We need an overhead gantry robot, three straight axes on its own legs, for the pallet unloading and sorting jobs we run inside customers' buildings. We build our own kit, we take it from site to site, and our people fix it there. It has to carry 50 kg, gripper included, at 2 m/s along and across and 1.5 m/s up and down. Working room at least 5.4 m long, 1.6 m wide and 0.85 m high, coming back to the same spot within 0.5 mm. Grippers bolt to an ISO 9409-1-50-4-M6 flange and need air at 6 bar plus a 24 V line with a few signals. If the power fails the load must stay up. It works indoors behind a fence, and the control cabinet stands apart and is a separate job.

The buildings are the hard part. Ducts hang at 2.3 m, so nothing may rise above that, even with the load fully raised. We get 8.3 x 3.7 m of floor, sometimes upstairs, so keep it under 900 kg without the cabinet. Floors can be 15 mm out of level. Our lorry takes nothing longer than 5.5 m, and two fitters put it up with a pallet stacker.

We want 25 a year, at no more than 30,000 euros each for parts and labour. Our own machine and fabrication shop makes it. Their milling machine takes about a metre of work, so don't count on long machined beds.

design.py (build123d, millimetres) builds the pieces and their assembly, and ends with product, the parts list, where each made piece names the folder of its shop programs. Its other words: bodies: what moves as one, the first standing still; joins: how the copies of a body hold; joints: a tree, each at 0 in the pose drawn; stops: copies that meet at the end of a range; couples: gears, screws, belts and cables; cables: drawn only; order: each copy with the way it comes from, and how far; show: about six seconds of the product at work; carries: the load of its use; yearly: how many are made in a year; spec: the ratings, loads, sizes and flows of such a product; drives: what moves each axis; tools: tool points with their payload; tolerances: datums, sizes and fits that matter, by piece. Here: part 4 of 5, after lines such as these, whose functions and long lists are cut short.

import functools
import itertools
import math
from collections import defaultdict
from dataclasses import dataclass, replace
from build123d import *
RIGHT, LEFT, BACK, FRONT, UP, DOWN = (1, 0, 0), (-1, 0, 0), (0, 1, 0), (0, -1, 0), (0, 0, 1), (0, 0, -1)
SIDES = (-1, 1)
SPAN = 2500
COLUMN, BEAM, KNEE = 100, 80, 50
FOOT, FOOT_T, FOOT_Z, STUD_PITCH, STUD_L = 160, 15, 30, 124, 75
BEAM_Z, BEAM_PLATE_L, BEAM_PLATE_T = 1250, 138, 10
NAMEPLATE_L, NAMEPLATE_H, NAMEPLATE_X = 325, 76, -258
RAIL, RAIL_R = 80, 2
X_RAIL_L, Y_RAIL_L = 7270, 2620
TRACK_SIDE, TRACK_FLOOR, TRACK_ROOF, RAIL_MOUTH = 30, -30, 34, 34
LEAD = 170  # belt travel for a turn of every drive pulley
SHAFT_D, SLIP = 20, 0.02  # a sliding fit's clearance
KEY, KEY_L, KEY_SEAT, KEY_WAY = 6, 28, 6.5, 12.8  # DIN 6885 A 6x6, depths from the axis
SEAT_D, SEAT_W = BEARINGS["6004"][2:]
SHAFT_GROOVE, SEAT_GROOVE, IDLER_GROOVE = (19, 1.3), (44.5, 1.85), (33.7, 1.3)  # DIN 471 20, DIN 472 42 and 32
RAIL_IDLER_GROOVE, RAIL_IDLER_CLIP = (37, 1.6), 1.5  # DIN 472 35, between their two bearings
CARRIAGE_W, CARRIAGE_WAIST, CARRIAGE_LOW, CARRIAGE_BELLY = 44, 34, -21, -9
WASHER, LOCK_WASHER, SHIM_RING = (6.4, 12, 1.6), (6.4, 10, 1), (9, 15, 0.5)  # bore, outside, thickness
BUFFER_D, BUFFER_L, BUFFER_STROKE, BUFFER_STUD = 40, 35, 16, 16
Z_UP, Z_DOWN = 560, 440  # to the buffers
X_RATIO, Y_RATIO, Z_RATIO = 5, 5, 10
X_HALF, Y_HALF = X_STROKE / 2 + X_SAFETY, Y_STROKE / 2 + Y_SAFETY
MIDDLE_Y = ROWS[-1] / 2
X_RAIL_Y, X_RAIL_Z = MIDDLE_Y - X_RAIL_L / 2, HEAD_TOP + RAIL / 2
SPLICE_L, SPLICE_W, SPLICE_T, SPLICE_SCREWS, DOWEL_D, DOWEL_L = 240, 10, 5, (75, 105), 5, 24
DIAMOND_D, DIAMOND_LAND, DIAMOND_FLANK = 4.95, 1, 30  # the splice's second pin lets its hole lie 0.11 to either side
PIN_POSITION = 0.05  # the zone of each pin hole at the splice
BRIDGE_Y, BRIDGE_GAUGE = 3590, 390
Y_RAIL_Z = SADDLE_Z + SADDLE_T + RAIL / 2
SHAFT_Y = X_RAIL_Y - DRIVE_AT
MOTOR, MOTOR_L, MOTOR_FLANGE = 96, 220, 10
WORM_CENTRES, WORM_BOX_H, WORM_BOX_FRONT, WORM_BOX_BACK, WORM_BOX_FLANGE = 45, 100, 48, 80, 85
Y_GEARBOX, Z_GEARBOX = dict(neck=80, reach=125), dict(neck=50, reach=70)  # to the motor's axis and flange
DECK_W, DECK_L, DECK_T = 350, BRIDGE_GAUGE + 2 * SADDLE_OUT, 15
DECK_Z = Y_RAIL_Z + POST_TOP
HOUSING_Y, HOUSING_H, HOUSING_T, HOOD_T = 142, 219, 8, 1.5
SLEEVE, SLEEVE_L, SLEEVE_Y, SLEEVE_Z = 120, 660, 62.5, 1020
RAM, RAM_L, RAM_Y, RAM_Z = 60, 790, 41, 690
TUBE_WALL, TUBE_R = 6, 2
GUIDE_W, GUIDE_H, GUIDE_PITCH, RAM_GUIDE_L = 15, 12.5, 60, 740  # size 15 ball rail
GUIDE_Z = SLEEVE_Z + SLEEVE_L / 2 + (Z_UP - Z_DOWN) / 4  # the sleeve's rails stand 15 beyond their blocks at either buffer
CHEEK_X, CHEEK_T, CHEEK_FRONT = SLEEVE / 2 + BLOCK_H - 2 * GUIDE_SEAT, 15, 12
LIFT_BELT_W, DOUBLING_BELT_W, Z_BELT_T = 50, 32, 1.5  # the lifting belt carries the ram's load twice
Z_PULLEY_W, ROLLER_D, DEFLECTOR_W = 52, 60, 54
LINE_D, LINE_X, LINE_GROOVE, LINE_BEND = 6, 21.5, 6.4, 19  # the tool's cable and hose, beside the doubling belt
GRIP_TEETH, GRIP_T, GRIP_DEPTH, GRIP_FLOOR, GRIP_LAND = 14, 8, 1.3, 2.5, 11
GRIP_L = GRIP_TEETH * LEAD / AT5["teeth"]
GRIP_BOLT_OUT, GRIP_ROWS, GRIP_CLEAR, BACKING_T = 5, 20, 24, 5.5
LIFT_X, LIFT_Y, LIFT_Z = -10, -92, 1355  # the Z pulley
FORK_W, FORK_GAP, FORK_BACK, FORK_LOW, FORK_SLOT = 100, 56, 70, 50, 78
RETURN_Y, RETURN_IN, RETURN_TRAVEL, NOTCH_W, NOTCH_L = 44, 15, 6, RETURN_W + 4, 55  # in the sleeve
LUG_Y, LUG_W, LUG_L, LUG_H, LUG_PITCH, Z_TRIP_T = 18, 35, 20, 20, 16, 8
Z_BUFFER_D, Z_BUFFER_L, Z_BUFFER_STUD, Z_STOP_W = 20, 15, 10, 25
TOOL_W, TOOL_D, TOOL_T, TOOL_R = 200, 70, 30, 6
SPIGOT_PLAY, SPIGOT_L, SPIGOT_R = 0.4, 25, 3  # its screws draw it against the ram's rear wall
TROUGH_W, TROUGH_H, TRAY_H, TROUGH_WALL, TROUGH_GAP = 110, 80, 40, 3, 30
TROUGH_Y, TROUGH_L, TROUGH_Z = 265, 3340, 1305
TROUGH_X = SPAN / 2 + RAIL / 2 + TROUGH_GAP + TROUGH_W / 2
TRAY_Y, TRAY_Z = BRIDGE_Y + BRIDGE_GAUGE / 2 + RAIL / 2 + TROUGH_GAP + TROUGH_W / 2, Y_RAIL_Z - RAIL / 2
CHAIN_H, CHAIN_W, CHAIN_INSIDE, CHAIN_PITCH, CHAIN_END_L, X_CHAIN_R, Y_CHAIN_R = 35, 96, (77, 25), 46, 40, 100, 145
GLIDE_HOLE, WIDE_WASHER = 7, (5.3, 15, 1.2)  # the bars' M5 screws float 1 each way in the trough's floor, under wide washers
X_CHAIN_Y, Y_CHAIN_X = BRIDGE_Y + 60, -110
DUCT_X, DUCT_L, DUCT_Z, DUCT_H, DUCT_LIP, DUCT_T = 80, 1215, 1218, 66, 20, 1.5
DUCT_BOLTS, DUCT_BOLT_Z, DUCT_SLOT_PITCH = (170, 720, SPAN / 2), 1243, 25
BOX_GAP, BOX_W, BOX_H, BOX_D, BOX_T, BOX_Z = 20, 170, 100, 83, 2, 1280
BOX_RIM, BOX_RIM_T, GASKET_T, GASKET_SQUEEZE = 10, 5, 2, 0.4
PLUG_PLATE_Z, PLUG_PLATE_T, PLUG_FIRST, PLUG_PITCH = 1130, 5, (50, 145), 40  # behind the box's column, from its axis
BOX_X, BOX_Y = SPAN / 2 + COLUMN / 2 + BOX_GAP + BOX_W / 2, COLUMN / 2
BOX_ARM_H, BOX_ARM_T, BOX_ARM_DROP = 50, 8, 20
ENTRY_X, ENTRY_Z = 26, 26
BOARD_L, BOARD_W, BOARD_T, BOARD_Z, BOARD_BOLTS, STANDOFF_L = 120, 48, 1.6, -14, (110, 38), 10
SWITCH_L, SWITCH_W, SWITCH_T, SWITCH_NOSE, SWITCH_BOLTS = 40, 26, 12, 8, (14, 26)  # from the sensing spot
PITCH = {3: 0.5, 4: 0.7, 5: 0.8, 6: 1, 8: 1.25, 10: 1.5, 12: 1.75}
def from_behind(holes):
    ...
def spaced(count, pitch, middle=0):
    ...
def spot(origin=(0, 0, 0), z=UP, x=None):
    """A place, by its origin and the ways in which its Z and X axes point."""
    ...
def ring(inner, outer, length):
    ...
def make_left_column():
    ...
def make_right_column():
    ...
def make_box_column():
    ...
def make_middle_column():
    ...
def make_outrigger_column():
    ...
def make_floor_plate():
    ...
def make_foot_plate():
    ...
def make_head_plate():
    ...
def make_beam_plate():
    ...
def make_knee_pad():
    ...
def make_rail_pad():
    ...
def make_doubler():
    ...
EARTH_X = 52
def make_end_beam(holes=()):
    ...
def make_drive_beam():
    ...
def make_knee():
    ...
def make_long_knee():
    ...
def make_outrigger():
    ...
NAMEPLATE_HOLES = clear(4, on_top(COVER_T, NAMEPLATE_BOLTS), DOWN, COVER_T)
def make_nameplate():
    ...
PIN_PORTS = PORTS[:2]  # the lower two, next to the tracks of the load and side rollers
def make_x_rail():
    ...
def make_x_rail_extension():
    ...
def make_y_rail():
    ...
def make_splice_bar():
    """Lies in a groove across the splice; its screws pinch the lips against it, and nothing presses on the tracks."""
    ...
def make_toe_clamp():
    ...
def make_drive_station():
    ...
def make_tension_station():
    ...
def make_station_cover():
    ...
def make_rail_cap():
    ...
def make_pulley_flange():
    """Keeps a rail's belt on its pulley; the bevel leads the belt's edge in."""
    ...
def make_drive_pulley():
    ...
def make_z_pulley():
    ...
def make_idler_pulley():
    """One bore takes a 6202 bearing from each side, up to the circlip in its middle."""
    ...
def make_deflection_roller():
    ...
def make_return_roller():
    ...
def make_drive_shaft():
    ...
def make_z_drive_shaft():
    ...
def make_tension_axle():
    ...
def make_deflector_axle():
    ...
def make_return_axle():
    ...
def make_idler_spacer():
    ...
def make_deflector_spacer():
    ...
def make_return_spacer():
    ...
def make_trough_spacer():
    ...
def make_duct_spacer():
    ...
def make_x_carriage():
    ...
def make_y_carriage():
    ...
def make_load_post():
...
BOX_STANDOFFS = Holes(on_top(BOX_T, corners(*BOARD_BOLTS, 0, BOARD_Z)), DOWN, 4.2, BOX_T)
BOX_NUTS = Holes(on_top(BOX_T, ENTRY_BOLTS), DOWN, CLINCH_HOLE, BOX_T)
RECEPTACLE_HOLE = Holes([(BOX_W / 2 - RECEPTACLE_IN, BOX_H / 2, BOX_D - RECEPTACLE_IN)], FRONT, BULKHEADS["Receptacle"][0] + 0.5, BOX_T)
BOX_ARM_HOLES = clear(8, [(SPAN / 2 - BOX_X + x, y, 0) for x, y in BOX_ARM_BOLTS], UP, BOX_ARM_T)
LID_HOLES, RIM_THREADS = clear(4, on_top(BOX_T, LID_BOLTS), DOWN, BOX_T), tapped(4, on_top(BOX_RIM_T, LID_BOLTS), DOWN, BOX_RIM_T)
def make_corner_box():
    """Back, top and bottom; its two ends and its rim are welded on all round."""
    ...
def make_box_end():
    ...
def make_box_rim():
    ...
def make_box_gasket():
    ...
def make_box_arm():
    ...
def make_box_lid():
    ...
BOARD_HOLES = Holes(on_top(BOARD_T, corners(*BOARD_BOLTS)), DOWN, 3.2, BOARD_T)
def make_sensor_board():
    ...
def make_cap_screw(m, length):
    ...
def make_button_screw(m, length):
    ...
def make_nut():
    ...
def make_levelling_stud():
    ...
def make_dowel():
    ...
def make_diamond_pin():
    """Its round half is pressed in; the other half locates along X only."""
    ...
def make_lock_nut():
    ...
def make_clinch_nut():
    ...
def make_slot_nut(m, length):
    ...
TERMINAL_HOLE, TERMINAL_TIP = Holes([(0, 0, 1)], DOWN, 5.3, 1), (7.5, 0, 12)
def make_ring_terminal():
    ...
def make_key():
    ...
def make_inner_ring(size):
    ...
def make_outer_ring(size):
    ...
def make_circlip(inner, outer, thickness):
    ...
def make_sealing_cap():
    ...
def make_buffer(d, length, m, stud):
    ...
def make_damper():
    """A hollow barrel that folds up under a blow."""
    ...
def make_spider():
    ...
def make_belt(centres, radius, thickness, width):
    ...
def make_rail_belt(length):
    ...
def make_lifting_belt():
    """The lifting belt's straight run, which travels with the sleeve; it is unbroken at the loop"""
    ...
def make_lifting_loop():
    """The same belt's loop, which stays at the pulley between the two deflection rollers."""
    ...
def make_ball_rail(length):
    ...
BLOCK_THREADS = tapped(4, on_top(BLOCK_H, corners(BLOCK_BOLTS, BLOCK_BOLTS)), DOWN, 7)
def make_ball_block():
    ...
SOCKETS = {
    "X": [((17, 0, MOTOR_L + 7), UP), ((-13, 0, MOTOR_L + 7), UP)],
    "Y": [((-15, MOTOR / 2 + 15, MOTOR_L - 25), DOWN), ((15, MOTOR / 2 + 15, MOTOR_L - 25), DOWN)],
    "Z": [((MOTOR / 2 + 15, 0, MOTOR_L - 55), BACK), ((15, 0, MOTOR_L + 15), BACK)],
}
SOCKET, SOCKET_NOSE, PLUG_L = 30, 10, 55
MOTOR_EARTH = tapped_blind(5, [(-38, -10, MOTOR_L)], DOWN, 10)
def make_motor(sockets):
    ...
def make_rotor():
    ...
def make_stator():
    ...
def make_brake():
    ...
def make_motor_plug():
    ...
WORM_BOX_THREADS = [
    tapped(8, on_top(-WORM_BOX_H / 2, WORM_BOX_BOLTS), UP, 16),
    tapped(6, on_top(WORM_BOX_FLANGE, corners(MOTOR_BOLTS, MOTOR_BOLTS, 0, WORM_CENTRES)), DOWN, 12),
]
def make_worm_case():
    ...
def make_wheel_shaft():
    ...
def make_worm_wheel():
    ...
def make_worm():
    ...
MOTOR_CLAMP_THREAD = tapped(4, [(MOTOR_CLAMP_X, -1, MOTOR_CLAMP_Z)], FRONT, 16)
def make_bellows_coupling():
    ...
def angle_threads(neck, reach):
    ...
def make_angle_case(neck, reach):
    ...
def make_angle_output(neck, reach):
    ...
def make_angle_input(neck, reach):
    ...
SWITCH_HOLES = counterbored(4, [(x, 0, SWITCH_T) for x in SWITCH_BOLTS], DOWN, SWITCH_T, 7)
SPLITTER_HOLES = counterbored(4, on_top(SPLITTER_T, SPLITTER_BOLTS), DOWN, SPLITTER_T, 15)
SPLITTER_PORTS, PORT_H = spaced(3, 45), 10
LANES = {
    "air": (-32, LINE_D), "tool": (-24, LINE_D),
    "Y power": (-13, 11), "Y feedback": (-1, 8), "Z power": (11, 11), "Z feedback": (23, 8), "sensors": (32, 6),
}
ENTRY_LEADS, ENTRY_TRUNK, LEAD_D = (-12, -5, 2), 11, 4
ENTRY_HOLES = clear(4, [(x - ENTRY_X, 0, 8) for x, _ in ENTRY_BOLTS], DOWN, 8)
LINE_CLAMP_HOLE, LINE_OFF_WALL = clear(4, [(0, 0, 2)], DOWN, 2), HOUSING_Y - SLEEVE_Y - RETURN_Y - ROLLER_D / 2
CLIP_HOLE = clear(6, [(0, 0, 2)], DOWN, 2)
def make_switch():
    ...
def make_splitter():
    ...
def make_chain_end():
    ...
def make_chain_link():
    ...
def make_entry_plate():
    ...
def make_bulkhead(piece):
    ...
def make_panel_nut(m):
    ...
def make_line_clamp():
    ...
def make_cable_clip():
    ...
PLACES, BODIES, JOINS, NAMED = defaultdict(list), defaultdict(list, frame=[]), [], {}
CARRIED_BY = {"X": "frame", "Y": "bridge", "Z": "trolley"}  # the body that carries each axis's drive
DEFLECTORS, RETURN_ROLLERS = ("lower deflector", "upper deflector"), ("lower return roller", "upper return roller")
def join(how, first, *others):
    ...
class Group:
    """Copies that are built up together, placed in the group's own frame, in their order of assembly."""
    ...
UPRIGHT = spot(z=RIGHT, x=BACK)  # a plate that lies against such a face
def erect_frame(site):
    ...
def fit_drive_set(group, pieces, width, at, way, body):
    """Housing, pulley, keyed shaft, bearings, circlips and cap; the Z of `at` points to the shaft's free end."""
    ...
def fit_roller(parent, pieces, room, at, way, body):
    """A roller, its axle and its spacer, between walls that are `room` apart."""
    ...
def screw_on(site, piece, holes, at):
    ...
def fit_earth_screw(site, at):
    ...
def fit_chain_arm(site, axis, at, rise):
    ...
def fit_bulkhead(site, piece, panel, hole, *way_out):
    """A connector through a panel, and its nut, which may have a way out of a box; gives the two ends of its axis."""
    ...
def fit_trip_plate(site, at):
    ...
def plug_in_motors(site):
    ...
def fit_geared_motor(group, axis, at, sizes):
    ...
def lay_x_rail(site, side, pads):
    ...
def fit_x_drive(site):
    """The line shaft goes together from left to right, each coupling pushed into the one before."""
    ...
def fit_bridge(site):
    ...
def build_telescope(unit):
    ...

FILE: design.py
def fit_z_unit(site):
    unit = site.group("Z unit", Pos(0, BRIDGE_Y, 0), "trolley")
    build_telescope(unit)

    left, right = [Pos(x, 0, DECK_Z) * UPRIGHT for x in (-CHEEK_X - CHEEK_T, CHEEK_X)]
    side_plate = unit.group("cheek", left)
    side_plate.put("Switch cheek")
    switches = [Pos(y, z, CHEEK_T) for y, z in Z_SWITCHES]
    side_plate.put_all("Switch", switches)
    side_plate.screws("Cap screw M4x12", SWITCH_HOLES, *switches)
    unit.mount(side_plate, LEFT)
    unit.screws("Cap screw M4x20", from_behind(CHEEK_BLOCK_BOLTS), left)
    side_plate, stop = unit.group("cheek"), Pos(CHEEK_X - LUG_H / 2, STOP_Y, GUIDE_Z)
    side_plate.put("Stop cheek", right)
    side_plate.put("Z stop", stop, LEFT)
    side_plate.screws("Cap screw M6x25", CHEEK_STOP_BOLTS, right)
    NAMED["Z buffers"] = [side_plate.put("Z buffer", stop * spot(seat, (0, 0, s)), (0, 0, s), 25) for s, seat in zip(SIDES, Z_BUFFER_SEATS)]
    unit.mount(side_plate, RIGHT)
    unit.screws("Cap screw M4x20", CHEEK_BLOCK_BOLTS, right)
    NAMED["tool buffer"] = unit.put("Z buffer", left * spot(TOOL_BUFFER.points[0], FRONT), DOWN, 25)

    front, rear = [spot((0, y, DECK_Z), FRONT, RIGHT) for y in (-HOUSING_Y, HOUSING_Y + HOUSING_T)]
    grip = spot((0, HOUSING_Y - BACKING_T - GRIP_T, GUIDE_Z), BACK, RIGHT)
    unit.put("Housing grip", grip, RIGHT, 45)
    unit.put("Narrow backing", grip * Pos(0, 0, GRIP_T), BACK)
    wall = unit.group("rear wall", rear)
    wall.put("Rear wall")
    clamps = [spot(point, UP, (side, 0, 0)) for side, point in zip(SIDES, LINE_CLAMP_THREADS.points)]
    wall.put_all("Line clamp", clamps)
    wall.screws("Button screw M4x8", LINE_CLAMP_HOLE, *clamps)
    unit.mount(wall, BACK)
    unit.screws("Button screw M6x20", REAR_WALL_BOLTS, rear)
    unit.screws("Button screw M5x20", REAR_GRIP_BOLTS, rear)

    drive = unit.group("Z drive", Pos(LIFT_X, LIFT_Y, LIFT_Z))
    NAMED["Z pulley"], _ = fit_drive_set(drive, ("Drive fork", "Z pulley", "Z drive shaft"), FORK_W, spot(z=RIGHT, x=UP), DOWN, "Z shaft")
    for place, body in zip(DEFLECTOR_PLACES, DEFLECTORS):
        fit_roller(drive, ("Deflection roller", "Deflector axle", "Deflector spacer"), FORK_GAP, spot((0, *place), RIGHT, UP), BACK, body)
    for holes in FORK_AXLE_BOLTS:
        drive.screws("Cap screw M8x20", holes)
    drive.thread(drive.copy("Lifting loop"))
    fit_geared_motor(drive, "Z", spot((FORK_W / 2, 0, 0), RIGHT, UP), Z_GEARBOX)

    unit.mount(drive, FRONT)
    unit.put("Front wall", front, FRONT)
    unit.screws("Button screw M6x20", FRONT_WALL_BOLTS, front)
    for (side, shape), piece in zip(HOODS, ("Left hood", "Right hood")):
        at = spot((side * shape[0], 0, DECK_Z), (side, 0, 0), DOWN)
        unit.put(piece, at, (side, 0, 0))
        unit.screws("Button screw M4x10", hood_holes(shape), at)
    # The deck goes on first, and the telescope comes up to it between the Y rails, clear of the ducts.
    site.body, deck = "trolley", unit.at * Pos(0, 0, DECK_Z)
    site.put("Deck", deck, UP, 200)
    site.screws("Cap screw M8x25", DECK_BOLTS, deck)
    site.mount(unit, DOWN, 300)
    site.screws("Cap screw M8x30", DECK_FORK_BOLTS, deck)
    site.screws("Cap screw M8x30", DECK_CHEEK_BOLTS, deck)
    fit_trip_plate(site, deck * spot((0, DECK_L / 2, TRIP_DROP), BACK, LEFT))
    screw_on(site, "Splitter", SPLITTER_HOLES, deck * spot((*DECK_SPLITTER, DECK_T), UP, FRONT))
    fit_chain_arm(site, "Y", deck * spot((Y_CHAIN_X, DECK_L / 2, DECK_T), UP, BACK), Y_ARM_RISE)
    site.body = "frame"


def fit_front(site):
    """Nameplate, cable duct, earth screws, couplings and corner box."""
    at = spot((NAMEPLATE_X, -BEAM / 2, BEAM_Z), FRONT, RIGHT)
    site.put("Nameplate", at, FRONT)
    site.screws("Button screw M4x10", NAMEPLATE_HOLES, at)

    site.put_all("Duct spacer", [spot((x, -BEAM / 2, DUCT_BOLT_Z), FRONT) for x in DUCT_BOLTS[:2]], FRONT)
    site.put("Cable duct", spot((DUCT_MIDDLE, -COLUMN / 2, DUCT_Z + DUCT_H), FRONT, DOWN), FRONT)
    clips = [spot((x, -COLUMN / 2 - DUCT_T, DUCT_BOLT_Z), FRONT, UP) for x in DUCT_BOLTS]
    site.put_all("Cable clip", clips, FRONT)
    site.screws("Button screw M6x20", CLIP_HOLE, *clips[:2])
    site.screws("Button screw M6x12", CLIP_HOLE, clips[2])

    fit_earth_screw(site, PLACES["X motor"][0] * spot(MOTOR_EARTH.points[0], UP, FRONT))
    fit_earth_screw(site, spot((EARTH_X, 0, BEAM_Z + BEAM / 2), UP, FRONT))

    for line, (piece, _, _) in COUPLINGS.items():
        NAMED[line], _ = fit_bulkhead(site, piece, PLACES["Plug plate"][0], COUPLING_HOLES[line])

    box = site.group("corner box", spot((BOX_X, BOX_Y, BOX_Z), FRONT, RIGHT))
    pan = box.put("Corner box")
    ends = [box.put("Box end", spot((s * BOX_INSIDE / 2, 0, 0), (s, 0, 0), (0, s, 0)), (s, 0, 0)) for s in SIDES]
    join("weld", pan, *ends)  # TIG, tight all round
    join("weld", box.put("Box rim", Pos(0, 0, BOX_D)), pan, *ends)
    join("press", pan, *box.put_all("Standoff", [Pos(x, y, 0) for x, y, _ in BOX_STANDOFFS.points], DOWN))
    join("press", pan, *box.put_all("Clinch nut", [Pos(point) for point in BOX_NUTS.points], UP, 100))
    _, NAMED["receptacle"] = fit_bulkhead(box, "Receptacle", Location(), RECEPTACLE_HOLE, (-2 * BOX_RIM, 0, 0), (0, 0, BOX_D))
    board = Pos(0, BOARD_Z, STANDOFF_L)
    box.put("Sensor board", board, travel=100)
    box.screws("Cap screw M3x8", BOARD_HOLES, board)
    entry = spot((ENTRY_X, ENTRY_Z, 0), DOWN, RIGHT)
    screw_on(box, "Entry plate", ENTRY_HOLES, entry)
    arm = box.at * Pos(0, 0, -BOX_ARM_T)
    site.put("Box arm", arm, BACK)
    site.screws("Cap screw M8x16", BOX_ARM_HOLES, arm)
    site.mount(box, FRONT)
    site.screws("Cap screw M6x10", BOX_BACK_BOLTS, box.at)
    fit_earth_screw(site, box.at * Pos(*BOX_EARTH, BOX_T) * Rot(0, 0, 45))
    rim = box.at * Pos(0, 0, BOX_D + BOX_RIM_T)
    lid = rim * Pos(0, 0, GASKET_T - GASKET_SQUEEZE)
    site.put("Box gasket", rim, FRONT)
    site.put("Box lid", lid, FRONT)
    site.screws("Button screw M4x10", LID_HOLES, lid)


def assemble():
    site = Group("site", Location(), "frame")
    pads = erect_frame(site)
    lay_x_rail(site, -1, pads[-1])
    fit_x_drive(site)
    lay_x_rail(site, 1, pads[1])
    fit_bridge(site)
    fit_z_unit(site)
    fit_front(site)
    plug_in_motors(site)
    return site.steps


ORDER = assemble()

# ---------------------------------------------------------------- cables

ORANGE, GREY, EARTH, HOSE = "#d9603b rubber", "dark grey rubber", "green and yellow rubber", "black rubber"
MOTOR_CABLES = ("power", "feedback")


def lay(body, radius, *path):
    """The points of a cable that follows the path on one body and rounds each corner with the radius."""
    path = [Vector(point) for point in path]
    ways = [(b - a).normalized() for a, b in zip(path, path[1:])]
    points = [(path[0], ways[0])]
    for corner, before, after in zip(path[1:], ways, ways[1:]):
        back = radius * math.tan(math.radians(before.get_angle(after)) / 2)
        points += [(corner - before * back, before), (corner + after * back, after)]
    points.append((path[-1], ways[-1]))
    points = [points[0], *[b for a, b in zip(points, points[1:]) if (b[0] - a[0]).length > 0.5]]
    return [[body, [round(v, 2) for v in point], [round(v, 4) for v in way]] for point, way in points]


def cable(d, finish, *stretches):
    return {"d": d, "finish": finish, "through": [point for stretch in stretches for point in stretch]}


def chain(fixed, moving, start, end, way, travel):
    """A rolling loop from its moving end, above, to its fixed end at mid-travel; the loop lies that way."""
    start, end, way = Vector(start), Vector(end), Vector(way)
    up = Vector(0, 0, (start.Z - end.Z) / 2)
    middle = (start + end) / 2 + way * (travel / 4 + 70)
    return [*lay(moving, 0, start, middle + up), *lay(fixed, 0, middle - up, end)]


X_CHAIN_LOW, Y_CHAIN_LOW = [z + TROUGH_WALL + CHAIN_H / 2 for z in (TROUGH_Z, TRAY_Z)]
X_CHAIN_HIGH, Y_CHAIN_HIGH = X_CHAIN_LOW + 2 * X_CHAIN_R, Y_CHAIN_LOW + 2 * Y_CHAIN_R
X_CHAIN_START, Y_CHAIN_START = X_CHAIN_Y - CHAIN_END_L / 2, Y_CHAIN_X + CHAIN_END_L / 2
ENTRY_HEIGHT = BOX_Z + ENTRY_Z
ON_MOTOR, ON_BEAM, IN_BOX = [(at * Pos(TERMINAL_TIP)).position for at in PLACES["Ring terminal"]]
BOARD_FACE = BOX_Y - STANDOFF_L - BOARD_T
# The board's sockets, from its middle: three for the X switches, one for the bridge, one for the cabinet
BOARD_SOCKETS = {"X": [(-42, -16), (-29, -16), (-16, -16)], "bridge": (16, -16), "cabinet": (0, 16)}


def x_chain(lane, out=0):
    x, lead = TROUGH_X + lane, CHAIN_END_L / 2
    return chain("frame", "bridge", (x, X_CHAIN_Y + lead, X_CHAIN_HIGH + out), (x, MIDDLE_Y + lead, X_CHAIN_LOW - out), BACK, 2 * X_HALF)


def y_chain(lane, out=0):
    x, y = Y_CHAIN_X - CHAIN_END_L / 2, TRAY_Y + lane
    return chain("bridge", "trolley", (x, y, Y_CHAIN_HIGH + out), (x, y, Y_CHAIN_LOW - out), LEFT, 2 * Y_HALF)


def to_board(x, socket):
    """Inside the box: from the entry plate, forward and round into a socket of the board."""
    across, height, turn = BOX_X + socket[0], BOX_Z + BOARD_Z + socket[1], BOX_Y - BOX_D + 18
    return [(x, turn, ENTRY_HEIGHT), (across, turn, height), (across, BOARD_FACE, height)]


def to_coupling(line, x, z):
    """From x and z over its row, down into a line's coupling on the plug plate."""
    top = NAMED[line]
    return [(x, top.Y, z), (x, top.Y, PLUG_PLATE_Z + 134), (top.X, top.Y, PLUG_PLATE_Z + 80), top]


def down_the_trough(line):
    """Through the X chain and the trough: to the line's coupling, or else into the box and to the board."""
    lane, d = LANES[line]
    x, entry = TROUGH_X + lane, BOX_X + ENTRY_X + ENTRY_TRUNK
    floor = TROUGH_Z + TROUGH_WALL + d / 2 + 0.5
    path = [(x, MIDDLE_Y - 20, X_CHAIN_LOW), (x, MIDDLE_Y - 60, X_CHAIN_LOW), (x, MIDDLE_Y - 200, floor)]
    if line in COUPLINGS:
        path += to_coupling(line, x, floor)
    else:
        path += [(x, TROUGH_Y - 20, floor), (entry, BOX_Y + 40, ENTRY_HEIGHT), *to_board(entry, BOARD_SOCKETS["bridge"])]
    return [*x_chain(lane), *lay("frame", 3.1 * d, *path)]


def x_motor_cables():
    cables = []
    for kind, plug, d, drop, top, z, x in zip(
        MOTOR_CABLES, NAMED["X plugs"], (11, 10.5), (62, 74), (1822, 1846), (1260.5, 1272), (BOX_X - 40, BOX_X - 64)
    ):
        y, back, over = -COLUMN / 2 - DUCT_T - d / 2 - 0.2, plug.Y + 55, BOX_Z + BOX_H / 2 + 40
        cables.append(cable(d, ORANGE, lay(
            "frame", 3.2 * d, plug, (plug.X, plug.Y, top), (drop, back, top), (drop, back, z + 50), (drop + 50, y, z),
            (x + 20, y, z), (x + 62, y, z + 42), (x + 62, y, over), *to_coupling(f"X {kind}", x, over),
        )))
    top, face = X_RAIL_Z + WORM_BOX_FLANGE + MOTOR_L, SHAFT_Y + WORM_CENTRES - MOTOR / 2 - 3
    earth = lay(
        "frame", 10, ON_MOTOR, (ON_MOTOR.X, ON_MOTOR.Y, top + 35), (-30, face, top + 35), (-22, face, top - 10), (5, face, top - 30),
        (EARTH_X, face, top - 34), (EARTH_X, -BEAM, top - 80), (EARTH_X, -BEAM, ON_BEAM.Z + 80), ON_BEAM + Vector(0, 0, 30), ON_BEAM,
    )
    return [*cables, cable(3, "copper", earth)]  # a bare braid bonds the motor to the beam


def y_motor_cables():
    cables = []
    for kind, plug in zip(MOTOR_CABLES, NAMED["Y plugs"]):
        lane, d = LANES[f"Y {kind}"]
        x = TROUGH_X + lane
        into_chain = [(x, BRIDGE_Y - 40, X_CHAIN_HIGH), (x, X_CHAIN_START, X_CHAIN_HIGH)]
        bridge = lay("bridge", 4 * d, plug, (x, plug.Y, plug.Z), (x, BRIDGE_Y - 120, plug.Z), *into_chain)
        cables.append(cable(d, ORANGE, bridge, down_the_trough(f"Y {kind}")))
    return cables


def over_the_guide_rail(y, lane):
    """From behind the bridge's right end, over its far rail and round into the X chain."""
    x, turn, high = SPAN / 2 + 15 - lane, BRIDGE_Y - 50 - lane, Y_RAIL_Z + RAIL / 2 + 40
    into_chain = [(TROUGH_X + lane, X_CHAIN_START - lead, X_CHAIN_HIGH) for lead in (22, 0)]
    return [(x, y, high), (x, turn, high), (TROUGH_X + lane, turn, high), *into_chain]


def along_the_tray(y, d):
    floor = TRAY_Z + TROUGH_WALL + d / 2 + 0.5
    return [(Y_CHAIN_START, y, Y_CHAIN_LOW), (Y_CHAIN_X + 60, y, Y_CHAIN_LOW), (Y_CHAIN_X + 200, y, floor)], floor


def across_the_bridge(line):
    """From the trolley through both chains to the plug plate."""
    lane, d = LANES[line]
    y = TRAY_Y - lane
    path, floor = along_the_tray(y, d)
    bridge = lay("bridge", 3.5 * d, *path, (SPAN / 2 - 110, y, floor), *over_the_guide_rail(y, lane))
    return [*y_chain(-lane), *bridge, *down_the_trough(line)]


def z_motor_cables():
    cables = []
    for kind, plug, rise in zip(MOTOR_CABLES, NAMED["Z plugs"], (-40, -26)):
        lane, d = LANES[f"Z {kind}"]
        y = TRAY_Y - lane
        into_chain = [(x, y, Y_CHAIN_HIGH) for x in (rise, Y_CHAIN_START)]
        trolley = lay("trolley", 3.5 * d, plug, (plug.X, y, plug.Z), (rise, y, plug.Z), *into_chain)
        cables.append(cable(d, ORANGE, trolley, across_the_bridge(f"Z {kind}")))
    return cables


def tool_lines():
    """Cable and hose rise in the ram and pass over the upper return roller like the doubling belt, so their length never changes."""
    ram, roller, top, r = BRIDGE_Y + RAM_Y, BRIDGE_Y + SLEEVE_Y + RETURN_Y, SLEEVE_Z + RETURNS[1], ROLLER_D / 2
    inside, grip, turn = ram + RAM / 2 - TUBE_WALL - LINE_D / 2 - 0.5, RAM_Z + RAM_GRIP_Z + GRIP_L / 2, GUIDE_Z + GRIP_L / 2
    socket = Vector(0, ram + TOOL_D / 2 - BULKHEADS["Tool socket"][2], RAM_Z + TOOL_SOCKET_Z)
    fitting = Vector(AIR_X, ram + AIR_Y, RAM_Z + SPIGOT_L + BULKHEADS["Air fitting"][-1])
    starts = [socket, (0, ram - 8, socket.Z), (0, ram - 8, RAM_Z + 80)], [fitting, fitting + Vector(0, 0, 40)]
    cables = []
    for line, finish, side, start in zip(("tool", "air"), (GREY, HOSE), SIDES, starts):
        x, riser, y, high = side * LINE_X, side * LINE_RISER, TRAY_Y - LANES[line][0], DECK_Z + DECK_T + 25
        out_of_ram = [(x - side, inside, RAM_Z + 200), (x - side, inside, grip + 6), (x, roller - r, grip + 18), (x, roller - r, grip + 28)]
        over_deck = [(riser, roller + r, high), (side * 8, roller + r + 70, high), (side * 8, y, high), (side * 8, y, Y_CHAIN_HIGH)]
        cables.append(cable(
            LINE_D, finish,
            lay("ram", LINE_BEND, *start, *out_of_ram),
            lay("sleeve", r, (x, roller - r, top), (x, roller - r, top + r), (x, roller + r, top + r), (x, roller + r, top)),
            lay(
                "trolley", LINE_BEND, (x, roller + r, turn + LINE_BEND), (x, roller + r, turn), (riser, roller + r, turn),
                *over_deck, (Y_CHAIN_START, y, Y_CHAIN_HIGH),
            ),
            across_the_bridge(line),
        ))
    return cables


def sensor_cables():
    (lane, d), bend = LANES["sensors"], 3.2 * LEAD_D
    on_tray, on_deck = PLACES["Splitter"]
    ports = {at: [(at * Pos(x, 0, SPLITTER_T + PORT_H)).position for x in SPLITTER_PORTS] for at in PLACES["Splitter"]}
    ends = {at: [(at * Pos(s * SPLITTER_L / 2, 0, SPLITTER_T - 8)).position for s in SIDES] for at in PLACES["Splitter"]}
    tails = [(at * Pos(SWITCH_L - SWITCH_NOSE, 0, SWITCH_T / 2)).position for at in PLACES["Switch"]]
    cables = []
    for k, (tail, hole, socket) in enumerate(zip(tails[:3], ENTRY_LEADS, BOARD_SOCKETS["X"])):
        x, z, entry = tail.X + 6 * k, X_RAIL_Z - 3, BOX_X + ENTRY_X + hole
        path = [tail, tail - Vector(0, 20, 0), (x, tail.Y - 60, z), (x, TROUGH_Y - 15, z), (entry, BOX_Y + 35, ENTRY_HEIGHT)]
        cables.append(cable(LEAD_D, GREY, lay("frame", bend, *path, *to_board(entry, socket))))
    for k, (tail, port) in enumerate(zip(tails[3:6], ports[on_tray])):
        y, z, low = tail.Y + 6 * k, Y_RAIL_Z - 7, TRAY_Z - 23
        path = [tail, tail + Vector(15, 0, 0), (tail.X + 45, y, z), (port.X, y, z), (port.X, y, low), (port.X, port.Y + 18, low)]
        cables.append(cable(LEAD_D, GREY, lay("bridge", 3.1 * LEAD_D, *path, port + Vector(0, 18, 0), port)))
    for k, (tail, port) in enumerate(zip(tails[6:], ports[on_deck])):
        y, x, high = BRIDGE_Y + HOUSING_Y - 6, tail.X + 5 * k, port.Z + 16 + 5 * k
        path = [tail, (tail.X, y, tail.Z), (x, y, tail.Z + 45), (x, y, high), (port.X, port.Y, high), port]
        cables.append(cable(LEAD_D, GREY, lay("trolley", bend, *path)))

    start, x, y = ends[on_deck][0], Y_CHAIN_START + 35, TRAY_Y - lane
    path = [start, (start.X, start.Y + 32, start.Z), (x, start.Y + 32, start.Z), (x, y, start.Z)]
    trolley = lay("trolley", 4 * d, *path, (x, y, Y_CHAIN_HIGH), (Y_CHAIN_START, y, Y_CHAIN_HIGH))
    (path, floor), (outlet, inlet), rim = along_the_tray(y, d), ends[on_tray], TRAY_Z + TRAY_H + 12
    path += [(inlet.X - 280, y, floor), (inlet.X - 210, y, rim), (inlet.X - 100, inlet.Y, rim)]
    bridge = lay("bridge", 4 * d, *path, inlet - Vector(35, 0, 0), inlet)
    cables.append(cable(d, GREY, trolley, y_chain(-lane), bridge))
    onward = over_the_guide_rail(outlet.Y, lane)
    cables.append(cable(d, GREY, lay("bridge", 4 * d, outlet, (onward[0][0], outlet.Y, outlet.Z), *onward), down_the_trough("sensors")))

    x, z = BOX_X + BOARD_SOCKETS["cabinet"][0], BOX_Z + BOARD_Z + BOARD_SOCKETS["cabinet"][1]
    return [*cables, cable(d, GREY, to_receptacle(Vector(x, BOARD_FACE, z), 3.1 * d, -3))]


def to_receptacle(start, radius, aside):
    pins, y = NAMED["receptacle"] + Vector(0, aside, 0), BOX_Y - BOX_D / 2 + aside
    return lay("frame", radius, start, (start.X, y, start.Z), (pins.X, y, start.Z), pins)


def chain_bands():
    d = (CHAIN_W - CHAIN_INSIDE[0]) / 2
    cords = itertools.product((x_chain, y_chain), spaced(2, CHAIN_W - d), spaced(4, (CHAIN_H - d) / 3))
    return [cable(d, "black plastic", band(lane, out)) for band, lane, out in cords]


CABLES = [
    *x_motor_cables(),
    *y_motor_cables(),
    *z_motor_cables(),
    *tool_lines(),
    *sensor_cables(),
    cable(3, EARTH, to_receptacle(IN_BOX, 10, 7)),
    *chain_bands(),
]

# ---------------------------------------------------------------- what each piece is

STEEL, SHAFT_STEEL, STAINLESS, SHEET_STEEL = "mild steel S235", "steel C45", "stainless steel 304", "steel DC01"
PLATE_ALLOY, PROFILE_ALLOY, SHEET_ALLOY = "aluminium 6061-T6", "aluminium 6063-T6", "aluminium 5052-H32"
POLYAMIDE, GASKET_RUBBER = "PA6", "rubber EPDM"
BLUE, BOX_GREY, BRIGHT, BLACK = "#44729f paint", "#77706c paint", "aluminium", "black anodised"

MADE = [
    (STEEL, BLUE, [
        "Left column", "Right column", "Box column", "Middle column", "Outrigger column", "Floor plate", "Foot plate", "Head plate",
        "Drive beam", "End beam", "Beam plate", "Knee", "Long knee", "Outrigger", "Knee pad", "Rail pad", "Doubler", "Plug plate",
    ]),
    (PROFILE_ALLOY, BRIGHT, ["X rail", "X rail extension", "Y rail", "Toe clamp", "X trough", "Y tray", "Glide bar"]),
    (PROFILE_ALLOY, BLACK, ["Sleeve", "Ram"]),
    (PLATE_ALLOY, BRIGHT, [
        "Station cover", "Drive pulley", "Idler pulley", "Z pulley", "Return roller", "X carriage", "Y carriage", "Load post", "Pulley flange",
        "Stop block", "Saddle", "Bracket back", "Bracket shelf", "Bracket rib", "Deck", "Tool plate",
        "Idler spacer", "Deflector spacer", "Return spacer", "Trough spacer", "Duct spacer",
    ]),
    (PLATE_ALLOY, BLACK, [
        "Drive station", "Tension station", "Rail cap", "Drive fork", "Stop cheek", "Switch cheek", "Front wall", "Rear wall",
        "Deflection roller", "Z stop", "Stop lug", "Ram catch", "Anvil",
        "Sleeve grip", "Ram grip", "Housing grip", "Wide backing", "Narrow backing", "Belt tensioner",
    ]),
    (SHEET_ALLOY, BLACK, ["Left hood", "Right hood"]),
    (SHEET_ALLOY, BRIGHT, ["Cable duct"]),
    (SHEET_ALLOY, "white paint", ["Nameplate"]),
    (SHAFT_STEEL, "blackened steel", ["Drive shaft", "Z drive shaft", "Tension axle", "Deflector axle", "Return axle", "Eccentric"]),
    (SHAFT_STEEL, "zinc steel", ["Coupling hub", "Phasing hub"]),
    (STEEL, "blackened steel", ["Splice bar", "Belt clamp", "Trip plate", "Z trip", "Z cam"]),
    (STEEL, "zinc steel", ["X chain arm", "Y chain arm", "Box arm"]),
    (STAINLESS, "stainless steel", ["Half shaft", "Shaft stub", "Plain stub", "Block shim"]),
    (SHEET_STEEL, BOX_GREY, ["Corner box", "Box end", "Box lid"]),
    (STEEL, BOX_GREY, ["Box rim"]),
    (GASKET_RUBBER, "black rubber", ["Box gasket"]),
    (POLYAMIDE, "white plastic", ["Tread"]),
    ("FR4", "green plastic", ["Sensor board"]),
]


def thread(male, d, start, end, pitch=None):
    return {"male": male, "d": d, "pitch": pitch or PITCH[d], "from": list(start), "to": list(end)}


def threads(*patterns):
    return [thread(False, h.thread, p, Vector(p) + Vector(h.along) * h.thread_depth) for h in patterns for p in h.points]


def socket_threads(sockets):
    return [thread(True, 23, *[Vector(p) + Vector(way) * (SOCKET / 2 + z) for z in (0, SOCKET_NOSE)], 1) for p, way in sockets]


def bought(name, material="steel", finish="steel", **more):
    return {"bought": name, "material": material, "finish": finish, **more}


SERVO = "AC servo motor 560 V 1.5 kW, 4 Nm at 3600 rpm, with resolver, PTC thermistor and 5.5 Nm spring brake, 24 V"
CHAINS = "cable chain 77x25 inside, to open, with end brackets; for X 3.7 m of R100, for Y 1.6 m of R145"
WORM_BOX = f"worm gearbox {X_RATIO}:1, 45 mm centres, twin output"
LIFTING_BELT = "toothed belt 50 AT5, open length"
STANDARDS = {"Cap screw": "ISO4762", "Button screw": "ISO7380", "Flush screw": "ISO10642", "Set screw": "ISO4026"}


def bulkhead(piece, name, grams):
    m, pitch, length, *_ = BULKHEADS[piece]
    return {piece: bought(name, "brass", "nickel", grams=grams, threads=[thread(True, m, (0, 0, 0), (0, 0, -length), pitch)])}


BOUGHT = {
    **{name: {"bought": name.replace(kind, standard)} for name in PLACES for kind, standard in STANDARDS.items() if name.startswith(kind)},
    **{f"{part} ring {size}": {"bought": f"BEARING {size}"} for part in ("Inner", "Outer") for size in ("6004", "6202", "6002")},
    "Bearing 608": {"bought": "BEARING 608"},
    "Nut M12": {"bought": "ISO4032 M12", "finish": "blackened steel"},
    "Levelling stud": {"bought": f"ROD M12x{STUD_L}", "finish": "blackened steel"},
    "Dowel": {"bought": f"ISO2338 {DOWEL_D}x{DOWEL_L}"},
    "Diamond pin": bought(f"diamond locating pin {DOWEL_D}x{DOWEL_L}, shank s6, {DIAMOND_D} over its lands, hardened and ground"),
    "Standoff": {"bought": f"STANDOFF M3x{STANDOFF_L}"},
    "Lock nut M4": {"bought": "ISO10511 M4"},
    "Clinch nut": {"bought": "CLINCH M4"},
    "Washer": {"bought": "ISO7089 M6"},
    "Wide washer": bought("wide washer ISO 7093 5.3x15x1.2", finish="zinc steel"),
    "Lock washer": bought("serrated lock washer 6.4x10x1", "spring steel", "blackened steel"),
    "Shim ring": bought("shim ring DIN 988 9x15x0.5"),
    **{f"Slot nut M{m}": bought(f"T-slot nut M{m}", threads=[thread(False, m, (0, 0, 0), (0, 0, 5))]) for m in (4, 6)},
    "Key": bought(f"parallel key DIN 6885 A {KEY}x{KEY}x{KEY_L}"),
    "Circlip 20": bought("circlip DIN 471 20x1.2", "spring steel", "blackened steel", flexible=True),
    "Circlip 32": bought("circlip DIN 472 32x1.2", "spring steel", "blackened steel", flexible=True),
    "Circlip 35": bought("circlip DIN 472 35x1.5", "spring steel", "blackened steel", flexible=True),
    "Circlip 42": bought("circlip DIN 472 42x1.75", "spring steel", "blackened steel", flexible=True),
    "Sealing cap": bought("sealing cap 42x7, rubber-coated steel", "rubber NBR", "black rubber"),
    "Buffer": bought(
        "elastomer profile buffer 40x35 M8, 115 J in 16 mm", "TPE", "black rubber", threads=[thread(True, 8, (0, 0, 0), (0, 0, -BUFFER_STUD))]
    ),
    "Z buffer": bought("rubber buffer 20x15 M6", "rubber NR", "black rubber", threads=[thread(True, 6, (0, 0, 0), (0, 0, -Z_BUFFER_STUD))]),
    "Spider": bought("jaw coupling spider 98 Shore A", "TPU", "#7a2f24 plastic"),
    "X belt": bought("toothed belt 25 AT10, open length 14.9 m", "TPU", "black rubber"),
    "Y belt": bought("toothed belt 25 AT10, open length 5.6 m", "TPU", "black rubber"),
    "Doubling belt": bought("toothed belt 32 AT5, 1460 mm, with a pinned joint", "TPU", "black rubber"),  # the joint lies in the unloaded run
    "Lifting belt": bought(LIFTING_BELT, "TPU", "black rubber"),
    "Lifting loop": bought(LIFTING_BELT, "TPU", "black rubber"),
    "Sleeve ball rail": bought(f"linear guide rail size 15 x {SLEEVE_L}, black chromed", finish="blackened steel"),
    "Ram ball rail": bought(f"linear guide rail size 15 x {RAM_GUIDE_L}, black chromed", finish="blackened steel"),
    "Ball block": bought("linear guide block size 15", grams=150, threads=threads(BLOCK_THREADS)),
    **{
        f"{axis} motor": bought(SERVO, "aluminium", "black paint", grams=2100, threads=[*socket_threads(sockets), *threads(MOTOR_EARTH)])
        for axis, sockets in SOCKETS.items()
    },
    "Rotor": bought(SERVO, grams=1250),
    "Stator": bought(SERVO, finish="copper", grams=1700),
    "Resolver": bought(SERVO, grams=130),
    "Brake": bought(SERVO, grams=600),
    "Motor bearing": bought(SERVO, grams=70),
    "Motor plug": bought(
        "M23 cable plug, keyed", "zinc", "dark grey plastic", grams=90, threads=[thread(False, 23, (0, 0, 0), (0, 0, SOCKET_NOSE), 1)]
    ),
    "Worm case": bought(WORM_BOX, "aluminium", BRIGHT, grams=2700, threads=threads(*WORM_BOX_THREADS)),
    "Wheel shaft": bought(WORM_BOX, grams=660),
    "Worm wheel": bought(WORM_BOX, "phosphor bronze", "bronze", grams=540),
    "Worm": bought(WORM_BOX, grams=130),
    "Worm bearing": bought(WORM_BOX, grams=22),
    "Taper bearing": bought(WORM_BOX, grams=115),
    "Lip seal": bought(WORM_BOX, "rubber FKM", "black rubber", grams=14),
    "Bellows coupling": bought(WORM_BOX, "aluminium", BRIGHT, grams=110, threads=threads(MOTOR_CLAMP_THREAD)),
    "Switch": bought("inductive proximity sensor 10-30 V DC PNP, 4 mm, IP67", "PBT-GF30", "black plastic", grams=25),
    "Splitter": bought("M12 sensor splitter box 24 V", "PBT-GF30", "black plastic", grams=220),
    "Chain end": bought(CHAINS, "PA6-GF30", "black plastic"),
    "X chain": bought(CHAINS, "PA6-GF30", "black plastic"),
    "Y chain": bought(CHAINS, "PA6-GF30", "black plastic"),
    "Entry plate": bought("split cable entry plate with seals and strain relief, 4 cables, IP54", "PA6", "black plastic"),
    **bulkhead("Receptacle", "M23 panel receptacle, 12 contacts, 24 V, keyed, IP67", 50),
    **bulkhead("Power coupling", "M23 bulkhead power connector, 6 contacts, 630 V 20 A, screened and keyed, IP67", 130),
    **bulkhead("Feedback coupling", "M23 bulkhead signal connector, 12 contacts, screened and keyed, IP67", 120),
    **bulkhead("Tool coupling", "M12 bulkhead connector, 8 contacts, 24 V 2 A, keyed, IP67", 30),
    **bulkhead("Tool socket", "M12 panel socket, 8 contacts, 24 V 2 A, keyed, IP67", 18),
    **bulkhead("Air inlet", "push-in bulkhead union for 6 mm hose", 18),
    **bulkhead("Air fitting", "push-in fitting M6 for 6 mm hose", 6),
    **{
        f"Panel nut M{m}": bought(f"panel nut M{m}x{pitch}", "brass", "nickel", threads=[thread(False, m, (0, 0, 0), (0, 0, PANEL_NUT_H), pitch)])
        for m, pitch, *_ in BULKHEADS.values()
        if m in PANEL_NUTS
    },
    "Ring terminal": bought("angled ring terminal M5 for the earth lead, serrated", "copper", "zinc steel"),
    "Cable clip": bought("cable clip for two cables", "PA6", "black plastic"),
    "Line clamp": bought("cable clamp 6 mm, one screw", "PA6", "black plastic"),
}
for axis, ratio, sizes, grams in (("Y", Y_RATIO, Y_GEARBOX, 2300), ("Z", Z_RATIO, Z_GEARBOX, 1900)):
    gearbox = f"right-angle planetary gearbox {ratio}:1, size 80, hollow output"
    BOUGHT[f"{axis} gear case"] = bought(gearbox, "aluminium", BRIGHT, grams=grams, threads=threads(angle_threads(**sizes)))
    BOUGHT[f"{axis} gear output"] = bought(gearbox, grams=750)
    BOUGHT[f"{axis} gear input"] = bought(gearbox, grams=220, threads=threads(MOTOR_CLAMP_THREAD))

PIECES = {
    **{
        name: {"folder": name.lower().replace(" ", "_"), "material": material, "finish": finish}
        for material, finish, names in MADE
        for name in names
    },
    **BOUGHT,
}


def splice_tolerances(length, dowel_side):
    """Both lengths are reamed through one bushed jig plate, from its two sides; it locates on the tracks next to the dowel."""
    x = length - DOWEL_L / 4
    return {
        "datums": [(x, dowel_side * CARRIAGE_W / 2, TRACK_FLOOR), (x, dowel_side * TRACK_SIDE, CARRIAGE_BELLY)],
        "features": [{"at": (x, y, z), "d": DOWEL_D, "size": "H7", "position": PIN_POSITION} for y, z in PIN_PORTS],
    }


# ---------------------------------------------------------------- how it moves


def slide(name, on, moves, at, axis, low, high):
    return {"name": name, "type": "slide", "on": on, "moves": moves, "at": at, "axis": axis, "range": [low, high]}


def wheel(body, on, copy, axis):
    piece, _, number = copy.rpartition("-")
    return {"name": body, "type": "hinge", "on": on, "moves": body, "at": list(PLACES[piece][int(number) - 1].position), "axis": axis}


TOOL_POINT = (0, BRIDGE_Y + RAM_Y, RAM_Z - TOOL_T)
AIR_IN, AIR_OUT = [tuple((at * Pos(0, 0, BULKHEADS["Air fitting"][-1] - 2)).position) for at in PLACES["Air fitting"]]
X_RANGE = (MIDDLE_Y - X_HALF - BRIDGE_Y, MIDDLE_Y + X_HALF - BRIDGE_Y)
IDLERS = (("left X idler", "frame", "X shaft", LEFT), ("right X idler", "frame", "X shaft", LEFT), ("Y idler", "bridge", "Y shaft", BACK))

JOINTS = [
    slide("X", "frame", "bridge", (SPAN / 2, BRIDGE_Y, X_RAIL_Z), BACK, *X_RANGE),
    slide("Y", "bridge", "trolley", (0, BRIDGE_Y - BRIDGE_GAUGE / 2, Y_RAIL_Z), RIGHT, -Y_HALF, Y_HALF),
    slide("Z", "trolley", "ram", (0, BRIDGE_Y + RAM_Y, GUIDE_Z), UP, -Z_DOWN, Z_UP),
    slide("Z sleeve", "trolley", "sleeve", (0, BRIDGE_Y + RAM_Y, GUIDE_Z), UP, -Z_DOWN / 2, Z_UP / 2),
    wheel("X shaft", "frame", "Wheel shaft-1", LEFT),
    wheel("Y shaft", "bridge", NAMED["Y idler"]["pulley"], BACK),
    wheel("Z shaft", "trolley", NAMED["Z pulley"], LEFT),
    *[wheel(f"{axis} rotor", CARRIED_BY[axis], NAMED[f"{axis} motor"][1], way) for axis, way in zip("XYZ", (UP, LEFT, UP))],
    *[wheel(body, on, NAMED[body]["idler"], axis) for body, on, _, axis in IDLERS],
    *[wheel(body, "trolley", NAMED[body], LEFT) for body in DEFLECTORS],
    *[wheel(body, "sleeve", NAMED[body], LEFT) for body in RETURN_ROLLERS],
]


def belted(follows, drive, between, belt, **more):
    return {"follows": follows, "drive": drive, "between": between, "belt": belt, **more}


COUPLES = [
    belted("X shaft", "X", [NAMED["right X idler"]["pulley"], NAMED["X stops"][0]], NAMED["right X idler"]["belt"], ratio=360 / LEAD),
    belted("Y shaft", "Y", [NAMED["Y idler"]["pulley"], NAMED["Y stops"][0]], NAMED["Y idler"]["belt"], ratio=360 / LEAD),
    belted("Z sleeve", "Z", ["Sleeve-1", NAMED["ram grip"]], "Doubling belt-1", ratio=0.5),
    belted("Z shaft", "Z sleeve", [NAMED["Z pulley"], NAMED["sleeve grip"]], "Lifting loop-1", ratio=360 / LEAD),
    *[
        {"follows": f"{axis} rotor", "drive": f"{axis} shaft", "ratio": ratio, "between": NAMED[f"{axis} gears"], "unit": True}
        for axis, ratio in zip("XYZ", (X_RATIO, Y_RATIO, Z_RATIO))
    ],
    *[belted(body, shaft, [NAMED[body]["idler"], NAMED[body]["pulley"]], NAMED[body]["belt"]) for body, _, shaft, _ in IDLERS],
    *[{"follows": body, "drive": "Z sleeve", "between": [NAMED[body], "Lifting belt-1"], "friction": True} for body in DEFLECTORS],
]

# Software limits brake each axis first. If one is wrong, the switches stop it at the drive's peak, after 10 ms:
#   X runs 200 past its limit from full speed; Y reaches its two buffers with 55 J of the 230 J that they take.
#   Once its switch leaves the cam, Z is ramped down at 5 m/s2, meets its limit at 0.25 m/s at most, and stops within 8.
STOPS = [
    {"joint": "Z", "at": Z_UP, "between": ["Tool plate-1", NAMED["tool buffer"]]},
    {"joint": "Z", "at": -Z_DOWN, "between": NAMED["ram catch"]},
    *[{"joint": "X", "at": at, "between": [NAMED["X stops"][0], buffer]} for at, buffer in zip(X_RANGE, NAMED["X stops"][1])],
    *[{"joint": "Y", "at": at, "between": [NAMED["Y stops"][0], buffer]} for at, buffer in zip((Y_HALF, -Y_HALF), NAMED["Y stops"][1])],
    *[
        {"joint": "Z sleeve", "at": at, "between": [lug, buffer]}
        for at, lug, buffer in zip((Z_UP / 2, -Z_DOWN / 2), NAMED["Stop lug"], NAMED["Z buffers"])
    ],
]


def copies(piece, shape):
    return [at * shape for at in PLACES[piece]]


if __name__ == "__main__":
    assembly = Compound(children=[
        *copies("Left column", make_left_column()),  # Left column
        *copies("Right column", make_right_column()),  # Right column
        *copies("Box column", make_box_column()),  # Box column
        *copies("Middle column", make_middle_column()),  # Middle column
        *copies("Outrigger column", make_outrigger_column()),  # Outrigger column
        *copies("Floor plate", make_floor_plate()),  # Floor plate
        *copies("Foot plate", make_foot_plate()),  # Foot plate
        *copies("Head plate", make_head_plate()),  # Head plate
        *copies("Drive beam", make_drive_beam()),  # Drive beam
        *copies("End beam", make_end_beam()),  # End beam
        *copies("Beam plate", make_beam_plate()),  # Beam plate
        *copies("Knee", make_knee()),  # Knee
        *copies("Long knee", make_long_knee()),  # Long knee
        *copies("Outrigger", make_outrigger()),  # Outrigger
        *copies("Knee pad", make_knee_pad()),  # Knee pad
        *copies("Rail pad", make_rail_pad()),  # Rail pad
        *copies("Doubler", make_doubler()),  # Doubler
        *copies("Plug plate", make_plug_plate()),  # Plug plate
        *copies("X rail", make_x_rail()),  # X rail
        *copies("X rail extension", make_x_rail_extension()),  # X rail extension
        *copies("Y rail", make_y_rail()),  # Y rail
        *copies("Toe clamp", make_toe_clamp()),  # Toe clamp
        *copies("X trough", make_x_trough()),  # X trough
        *copies("Y tray", make_y_tray()),  # Y tray
        *copies("Glide bar", make_glide_bar()),  # Glide bar
        *copies("Sleeve", make_sleeve()),  # Sleeve
        *copies("Ram", make_ram()),  # Ram
        *copies("Station cover", make_station_cover()),  # Station cover
        *copies("Drive pulley", make_drive_pulley()),  # Drive pulley
        *copies("Idler pulley", make_idler_pulley()),  # Idler pulley
        *copies("Pulley flange", make_pulley_flange()),  # Pulley flange
        *copies("Z pulley", make_z_pulley()),  # Z pulley
        *copies("Return roller", make_return_roller()),  # Return roller
        *copies("X carriage", make_x_carriage()),  # X carriage
        *copies("Y carriage", make_y_carriage()),  # Y carriage
        *copies("Load post", make_load_post()),  # Load post
        *copies("Belt clamp", make_belt_clamp()),  # Belt clamp
        *copies("Stop block", make_stop_block()),  # Stop block
        *copies("Saddle", make_saddle()),  # Saddle
        *copies("Bracket back", make_bracket_back()),  # Bracket back
        *copies("Bracket shelf", make_bracket_shelf()),  # Bracket shelf
        *copies("Bracket rib", make_bracket_rib()),  # Bracket rib
        *copies("Deck", make_deck()),  # Deck
        *copies("Tool plate", make_tool_plate()),  # Tool plate
        *copies("Idler spacer", make_idler_spacer()),  # Idler spacer
        *copies("Deflector spacer", make_deflector_spacer()),  # Deflector spacer
        *copies("Return spacer", make_return_spacer()),  # Return spacer
        *copies("Trough spacer", make_trough_spacer()),  # Trough spacer
        *copies("Duct spacer", make_duct_spacer()),  # Duct spacer
        *copies("Drive station", make_drive_station()),  # Drive station
        *copies("Tension station", make_tension_station()),  # Tension station
        *copies("Rail cap", make_rail_cap()),  # Rail cap
        *copies("Drive fork", make_drive_fork()),  # Drive fork
        *copies("Stop cheek", make_stop_cheek()),  # Stop cheek
        *copies("Switch cheek", make_switch_cheek()),  # Switch cheek
        *copies("Front wall", make_front_wall()),  # Front wall
        *copies("Rear wall", make_rear_wall()),  # Rear wall
        *copies("Deflection roller", make_deflection_roller()),  # Deflection roller
        *copies("Z stop", make_z_stop()),  # Z stop
        *copies("Stop lug", make_stop_lug()),  # Stop lug
        *copies("Ram catch", make_ram_catch()),  # Ram catch
        *copies("Anvil", make_anvil()),  # Anvil
        *copies("Sleeve grip", make_sleeve_grip()),  # Sleeve grip
        *copies("Ram grip", make_ram_grip()),  # Ram grip
        *copies("Housing grip", make_housing_grip()),  # Housing grip
        *copies("Wide backing", make_wide_backing()),  # Wide backing
        *copies("Narrow backing", make_narrow_backing()),  # Narrow backing
        *copies("Belt tensioner", make_belt_tensioner()),  # Belt tensioner
        *copies("Left hood", make_left_hood()),  # Left hood
        *copies("Right hood", make_right_hood()),  # Right hood
        *copies("Cable duct", make_cable_duct()),  # Cable duct
        *copies("Nameplate", make_nameplate()),  # Nameplate
        *copies("Drive shaft", make_drive_shaft()),  # Drive shaft
        *copies("Z drive shaft", make_z_drive_shaft()),  # Z drive shaft
        *copies("Tension axle", make_tension_axle()),  # Tension axle
        *copies("Deflector axle", make_deflector_axle()),  # Deflector axle
        *copies("Return axle", make_return_axle()),  # Return axle
        *copies("Eccentric", make_eccentric()),  # Eccentric
        *copies("Coupling hub", make_coupling_hub()),  # Coupling hub
        *copies("Phasing hub", make_phasing_hub()),  # Phasing hub
        *copies("Splice bar", make_splice_bar()),  # Splice bar
        *copies("Trip plate", make_trip_plate()),  # Trip plate
        *copies("Z trip", make_z_trip()),  # Z trip
        *copies("Z cam", make_z_cam()),  # Z cam
        *copies("X chain arm", make_x_chain_arm()),  # X chain arm
        *copies("Y chain arm", make_y_chain_arm()),  # Y chain arm
        *copies("Box arm", make_box_arm()),  # Box arm
        *copies("Half shaft", make_half_shaft()),  # Half shaft
        *copies("Shaft stub", make_shaft_stub()),  # Shaft stub
        *copies("Plain stub", make_plain_stub()),  # Plain stub
        *copies("Block shim", make_block_shim()),  # Block shim
        *copies("Corner box", make_corner_box()),  # Corner box
        *copies("Box end", make_box_end()),  # Box end
        *copies("Box rim", make_box_rim()),  # Box rim
        *copies("Box gasket", make_box_gasket()),  # Box gasket
        *copies("Box lid", make_box_lid()),  # Box lid
        *copies("Tread", make_tread()),  # Tread
        *copies("Sensor board", make_sensor_board()),  # Sensor board
        *copies("Inner ring 6004", make_inner_ring("6004")),  # Inner ring 6004
        *copies("Inner ring 6202", make_inner_ring("6202")),  # Inner ring 6202
        *copies("Inner ring 6002", make_inner_ring("6002")),  # Inner ring 6002
        *copies("Outer ring 6004", make_outer_ring("6004")),  # Outer ring 6004
        *copies("Outer ring 6202", make_outer_ring("6202")),  # Outer ring 6202
        *copies("Outer ring 6002", make_outer_ring("6002")),  # Outer ring 6002
        *copies("Bearing 608", ring(ROLLER_BORE, ROLLER_SEAT, ROLLER_BEARING_W)),  # Bearing 608
        *copies("Nut M12", make_nut()),  # Nut M12
        *copies("Levelling stud", make_levelling_stud()),  # Levelling stud
        *copies("Dowel", make_dowel()),  # Dowel
        *copies("Diamond pin", make_diamond_pin()),  # Diamond pin
        *copies("Standoff", ring(3, 4.2, STANDOFF_L)),  # Standoff
        *copies("Lock nut M4", make_lock_nut()),  # Lock nut M4
        *copies("Clinch nut", make_clinch_nut()),  # Clinch nut
        *copies("Washer", ring(*WASHER)),  # Washer
        *copies("Wide washer", ring(*WIDE_WASHER)),  # Wide washer
        *copies("Lock washer", ring(*LOCK_WASHER)),  # Lock washer
        *copies("Shim ring", ring(*SHIM_RING)),  # Shim ring
        *copies("Slot nut M4", make_slot_nut(4, 10)),  # Slot nut M4
        *copies("Slot nut M6", make_slot_nut(6, 18)),  # Slot nut M6
        *copies("Key", make_key()),  # Key
        *copies("Circlip 20", make_circlip(SHAFT_GROOVE[0], 23, 1.2)),  # Circlip 20
        *copies("Circlip 32", make_circlip(27, IDLER_GROOVE[0], 1.2)),  # Circlip 32
        *copies("Circlip 35", make_circlip(30, RAIL_IDLER_GROOVE[0], RAIL_IDLER_CLIP)),  # Circlip 35
        *copies("Circlip 42", make_circlip(36, SEAT_GROOVE[0], 1.75)),  # Circlip 42
        *copies("Sealing cap", make_sealing_cap()),  # Sealing cap
        *copies("Buffer", make_damper()),  # Buffer
        *copies("Z buffer", make_buffer(Z_BUFFER_D, Z_BUFFER_L, 6, Z_BUFFER_STUD)),  # Z buffer
        *copies("Spider", make_spider()),  # Spider
        *copies("X belt", make_rail_belt(X_RAIL_L)),  # X belt
        *copies("Y belt", make_rail_belt(Y_RAIL_L)),  # Y belt
        *copies("Doubling belt", make_belt(RETURNS[1] - RETURNS[0], ROLLER_D / 2, Z_BELT_T, DOUBLING_BELT_W)),  # Doubling belt
        *copies("Lifting belt", make_lifting_belt()),  # Lifting belt
        *copies("Lifting loop", make_lifting_loop()),  # Lifting loop
        *copies("Sleeve ball rail", make_ball_rail(SLEEVE_L)),  # Sleeve ball rail
        *copies("Ram ball rail", make_ball_rail(RAM_GUIDE_L)),  # Ram ball rail
        *copies("Ball block", make_ball_block()),  # Ball block
        *copies("X motor", make_motor(SOCKETS["X"])),  # X motor
        *copies("Y motor", make_motor(SOCKETS["Y"])),  # Y motor
        *copies("Z motor", make_motor(SOCKETS["Z"])),  # Z motor
        *copies("Rotor", make_rotor()),  # Rotor
        *copies("Stator", make_stator()),  # Stator
        *copies("Resolver", ring(31, 52, 18)),  # Resolver
        *copies("Brake", make_brake()),  # Brake
        *copies("Motor bearing", ring(SHAFT_D + 0.04, SEAT_D, 12)),  # Motor bearing
        *copies("Motor plug", make_motor_plug()),  # Motor plug
        *copies("Worm case", make_worm_case()),  # Worm case
        *copies("Wheel shaft", make_wheel_shaft()),  # Wheel shaft
        *copies("Worm wheel", make_worm_wheel()),  # Worm wheel
        *copies("Worm", make_worm()),  # Worm
        *copies("Worm bearing", ring(12.04, 28, 8)),  # Worm bearing
        *copies("Taper bearing", ring(25.04, 47, 15)),  # Taper bearing
        *copies("Lip seal", ring(25.04, 47, 7)),  # Lip seal
        *copies("Bellows coupling", make_bellows_coupling()),  # Bellows coupling
        *copies("Switch", make_switch()),  # Switch
        *copies("Splitter", make_splitter()),  # Splitter
        *copies("Chain end", make_chain_end()),  # Chain end
        *copies("X chain", make_chain_link()),  # X chain
        *copies("Y chain", make_chain_link()),  # Y chain
        *copies("Entry plate", make_entry_plate()),  # Entry plate
        *copies("Receptacle", make_bulkhead("Receptacle")),  # Receptacle
        *copies("Power coupling", make_bulkhead("Power coupling")),  # Power coupling
        *copies("Feedback coupling", make_bulkhead("Feedback coupling")),  # Feedback coupling
        *copies("Tool coupling", make_bulkhead("Tool coupling")),  # Tool coupling
        *copies("Tool socket", make_bulkhead("Tool socket")),  # Tool socket
        *copies("Air inlet", make_bulkhead("Air inlet")),  # Air inlet
        *copies("Air fitting", make_bulkhead("Air fitting")),  # Air fitting
        *copies("Panel nut M25", make_panel_nut(25)),  # Panel nut M25
        *copies("Panel nut M12", make_panel_nut(12)),  # Panel nut M12
        *copies("Line clamp", make_line_clamp()),  # Line clamp
        *copies("Ring terminal", make_ring_terminal()),  # Ring terminal
        *copies("Cable clip", make_cable_clip()),  # Cable clip
        *copies("Y gear case", make_angle_case(**Y_GEARBOX)),  # Y gear case
        *copies("Y gear output", make_angle_output(**Y_GEARBOX)),  # Y gear output
        *copies("Y gear input", make_angle_input(**Y_GEARBOX)),  # Y gear input
        *copies("Z gear case", make_angle_case(**Z_GEARBOX)),  # Z gear case
        *copies("Z gear output", make_angle_output(**Z_GEARBOX)),  # Z gear output
        *copies("Z gear input", make_angle_input(**Z_GEARBOX)),  # Z gear input
        *copies("Button screw M4x8", make_button_screw(4, 8)),  # Button screw M4x8
        *copies("Button screw M4x10", make_button_screw(4, 10)),  # Button screw M4x10
        *copies("Button screw M5x12", make_button_screw(5, 12)),  # Button screw M5x12
        *copies("Button screw M5x20", make_button_screw(5, 20)),  # Button screw M5x20
        *copies("Button screw M6x8", make_button_screw(6, 8)),  # Button screw M6x8
        *copies("Button screw M6x12", make_button_screw(6, 12)),  # Button screw M6x12
        *copies("Button screw M6x20", make_button_screw(6, 20)),  # Button screw M6x20
        *copies("Button screw M6x40", make_button_screw(6, 40)),  # Button screw M6x40
        *copies("Button screw M8x16", make_button_screw(8, 16)),  # Button screw M8x16
        *copies("Cap screw M3x8", make_cap_screw(3, 8)),  # Cap screw M3x8
        *copies("Cap screw M4x12", make_cap_screw(4, 12)),  # Cap screw M4x12
        *copies("Cap screw M4x16", make_cap_screw(4, 16)),  # Cap screw M4x16
        *copies("Cap screw M4x20", make_cap_screw(4, 20)),  # Cap screw M4x20
        *copies("Cap screw M5x10", make_cap_screw(5, 10)),  # Cap screw M5x10
        *copies("Cap screw M5x50", make_cap_screw(5, 50)),  # Cap screw M5x50
        *copies("Cap screw M6x10", make_cap_screw(6, 10)),  # Cap screw M6x10
        *copies("Cap screw M6x16", make_cap_screw(6, 16)),  # Cap screw M6x16
        *copies("Cap screw M6x20", make_cap_screw(6, 20)),  # Cap screw M6x20
        *copies("Cap screw M6x25", make_cap_screw(6, 25)),  # Cap screw M6x25
        *copies("Cap screw M6x55", make_cap_screw(6, 55)),  # Cap screw M6x55
        *copies("Cap screw M6x100", make_cap_screw(6, 100)),  # Cap screw M6x100
        *copies("Cap screw M6x130", make_cap_screw(6, 130)),  # Cap screw M6x130
        *copies("Cap screw M8x16", make_cap_screw(8, 16)),  # Cap screw M8x16
        *copies("Cap screw M8x20", make_cap_screw(8, 20)),  # Cap screw M8x20
        *copies("Cap screw M8x25", make_cap_screw(8, 25)),  # Cap screw M8x25
        *copies("Cap screw M8x30", make_cap_screw(8, 30)),  # Cap screw M8x30
        *copies("Cap screw M8x35", make_cap_screw(8, 35)),  # Cap screw M8x35
        *copies("Cap screw M10x20", make_cap_screw(10, 20)),  # Cap screw M10x20
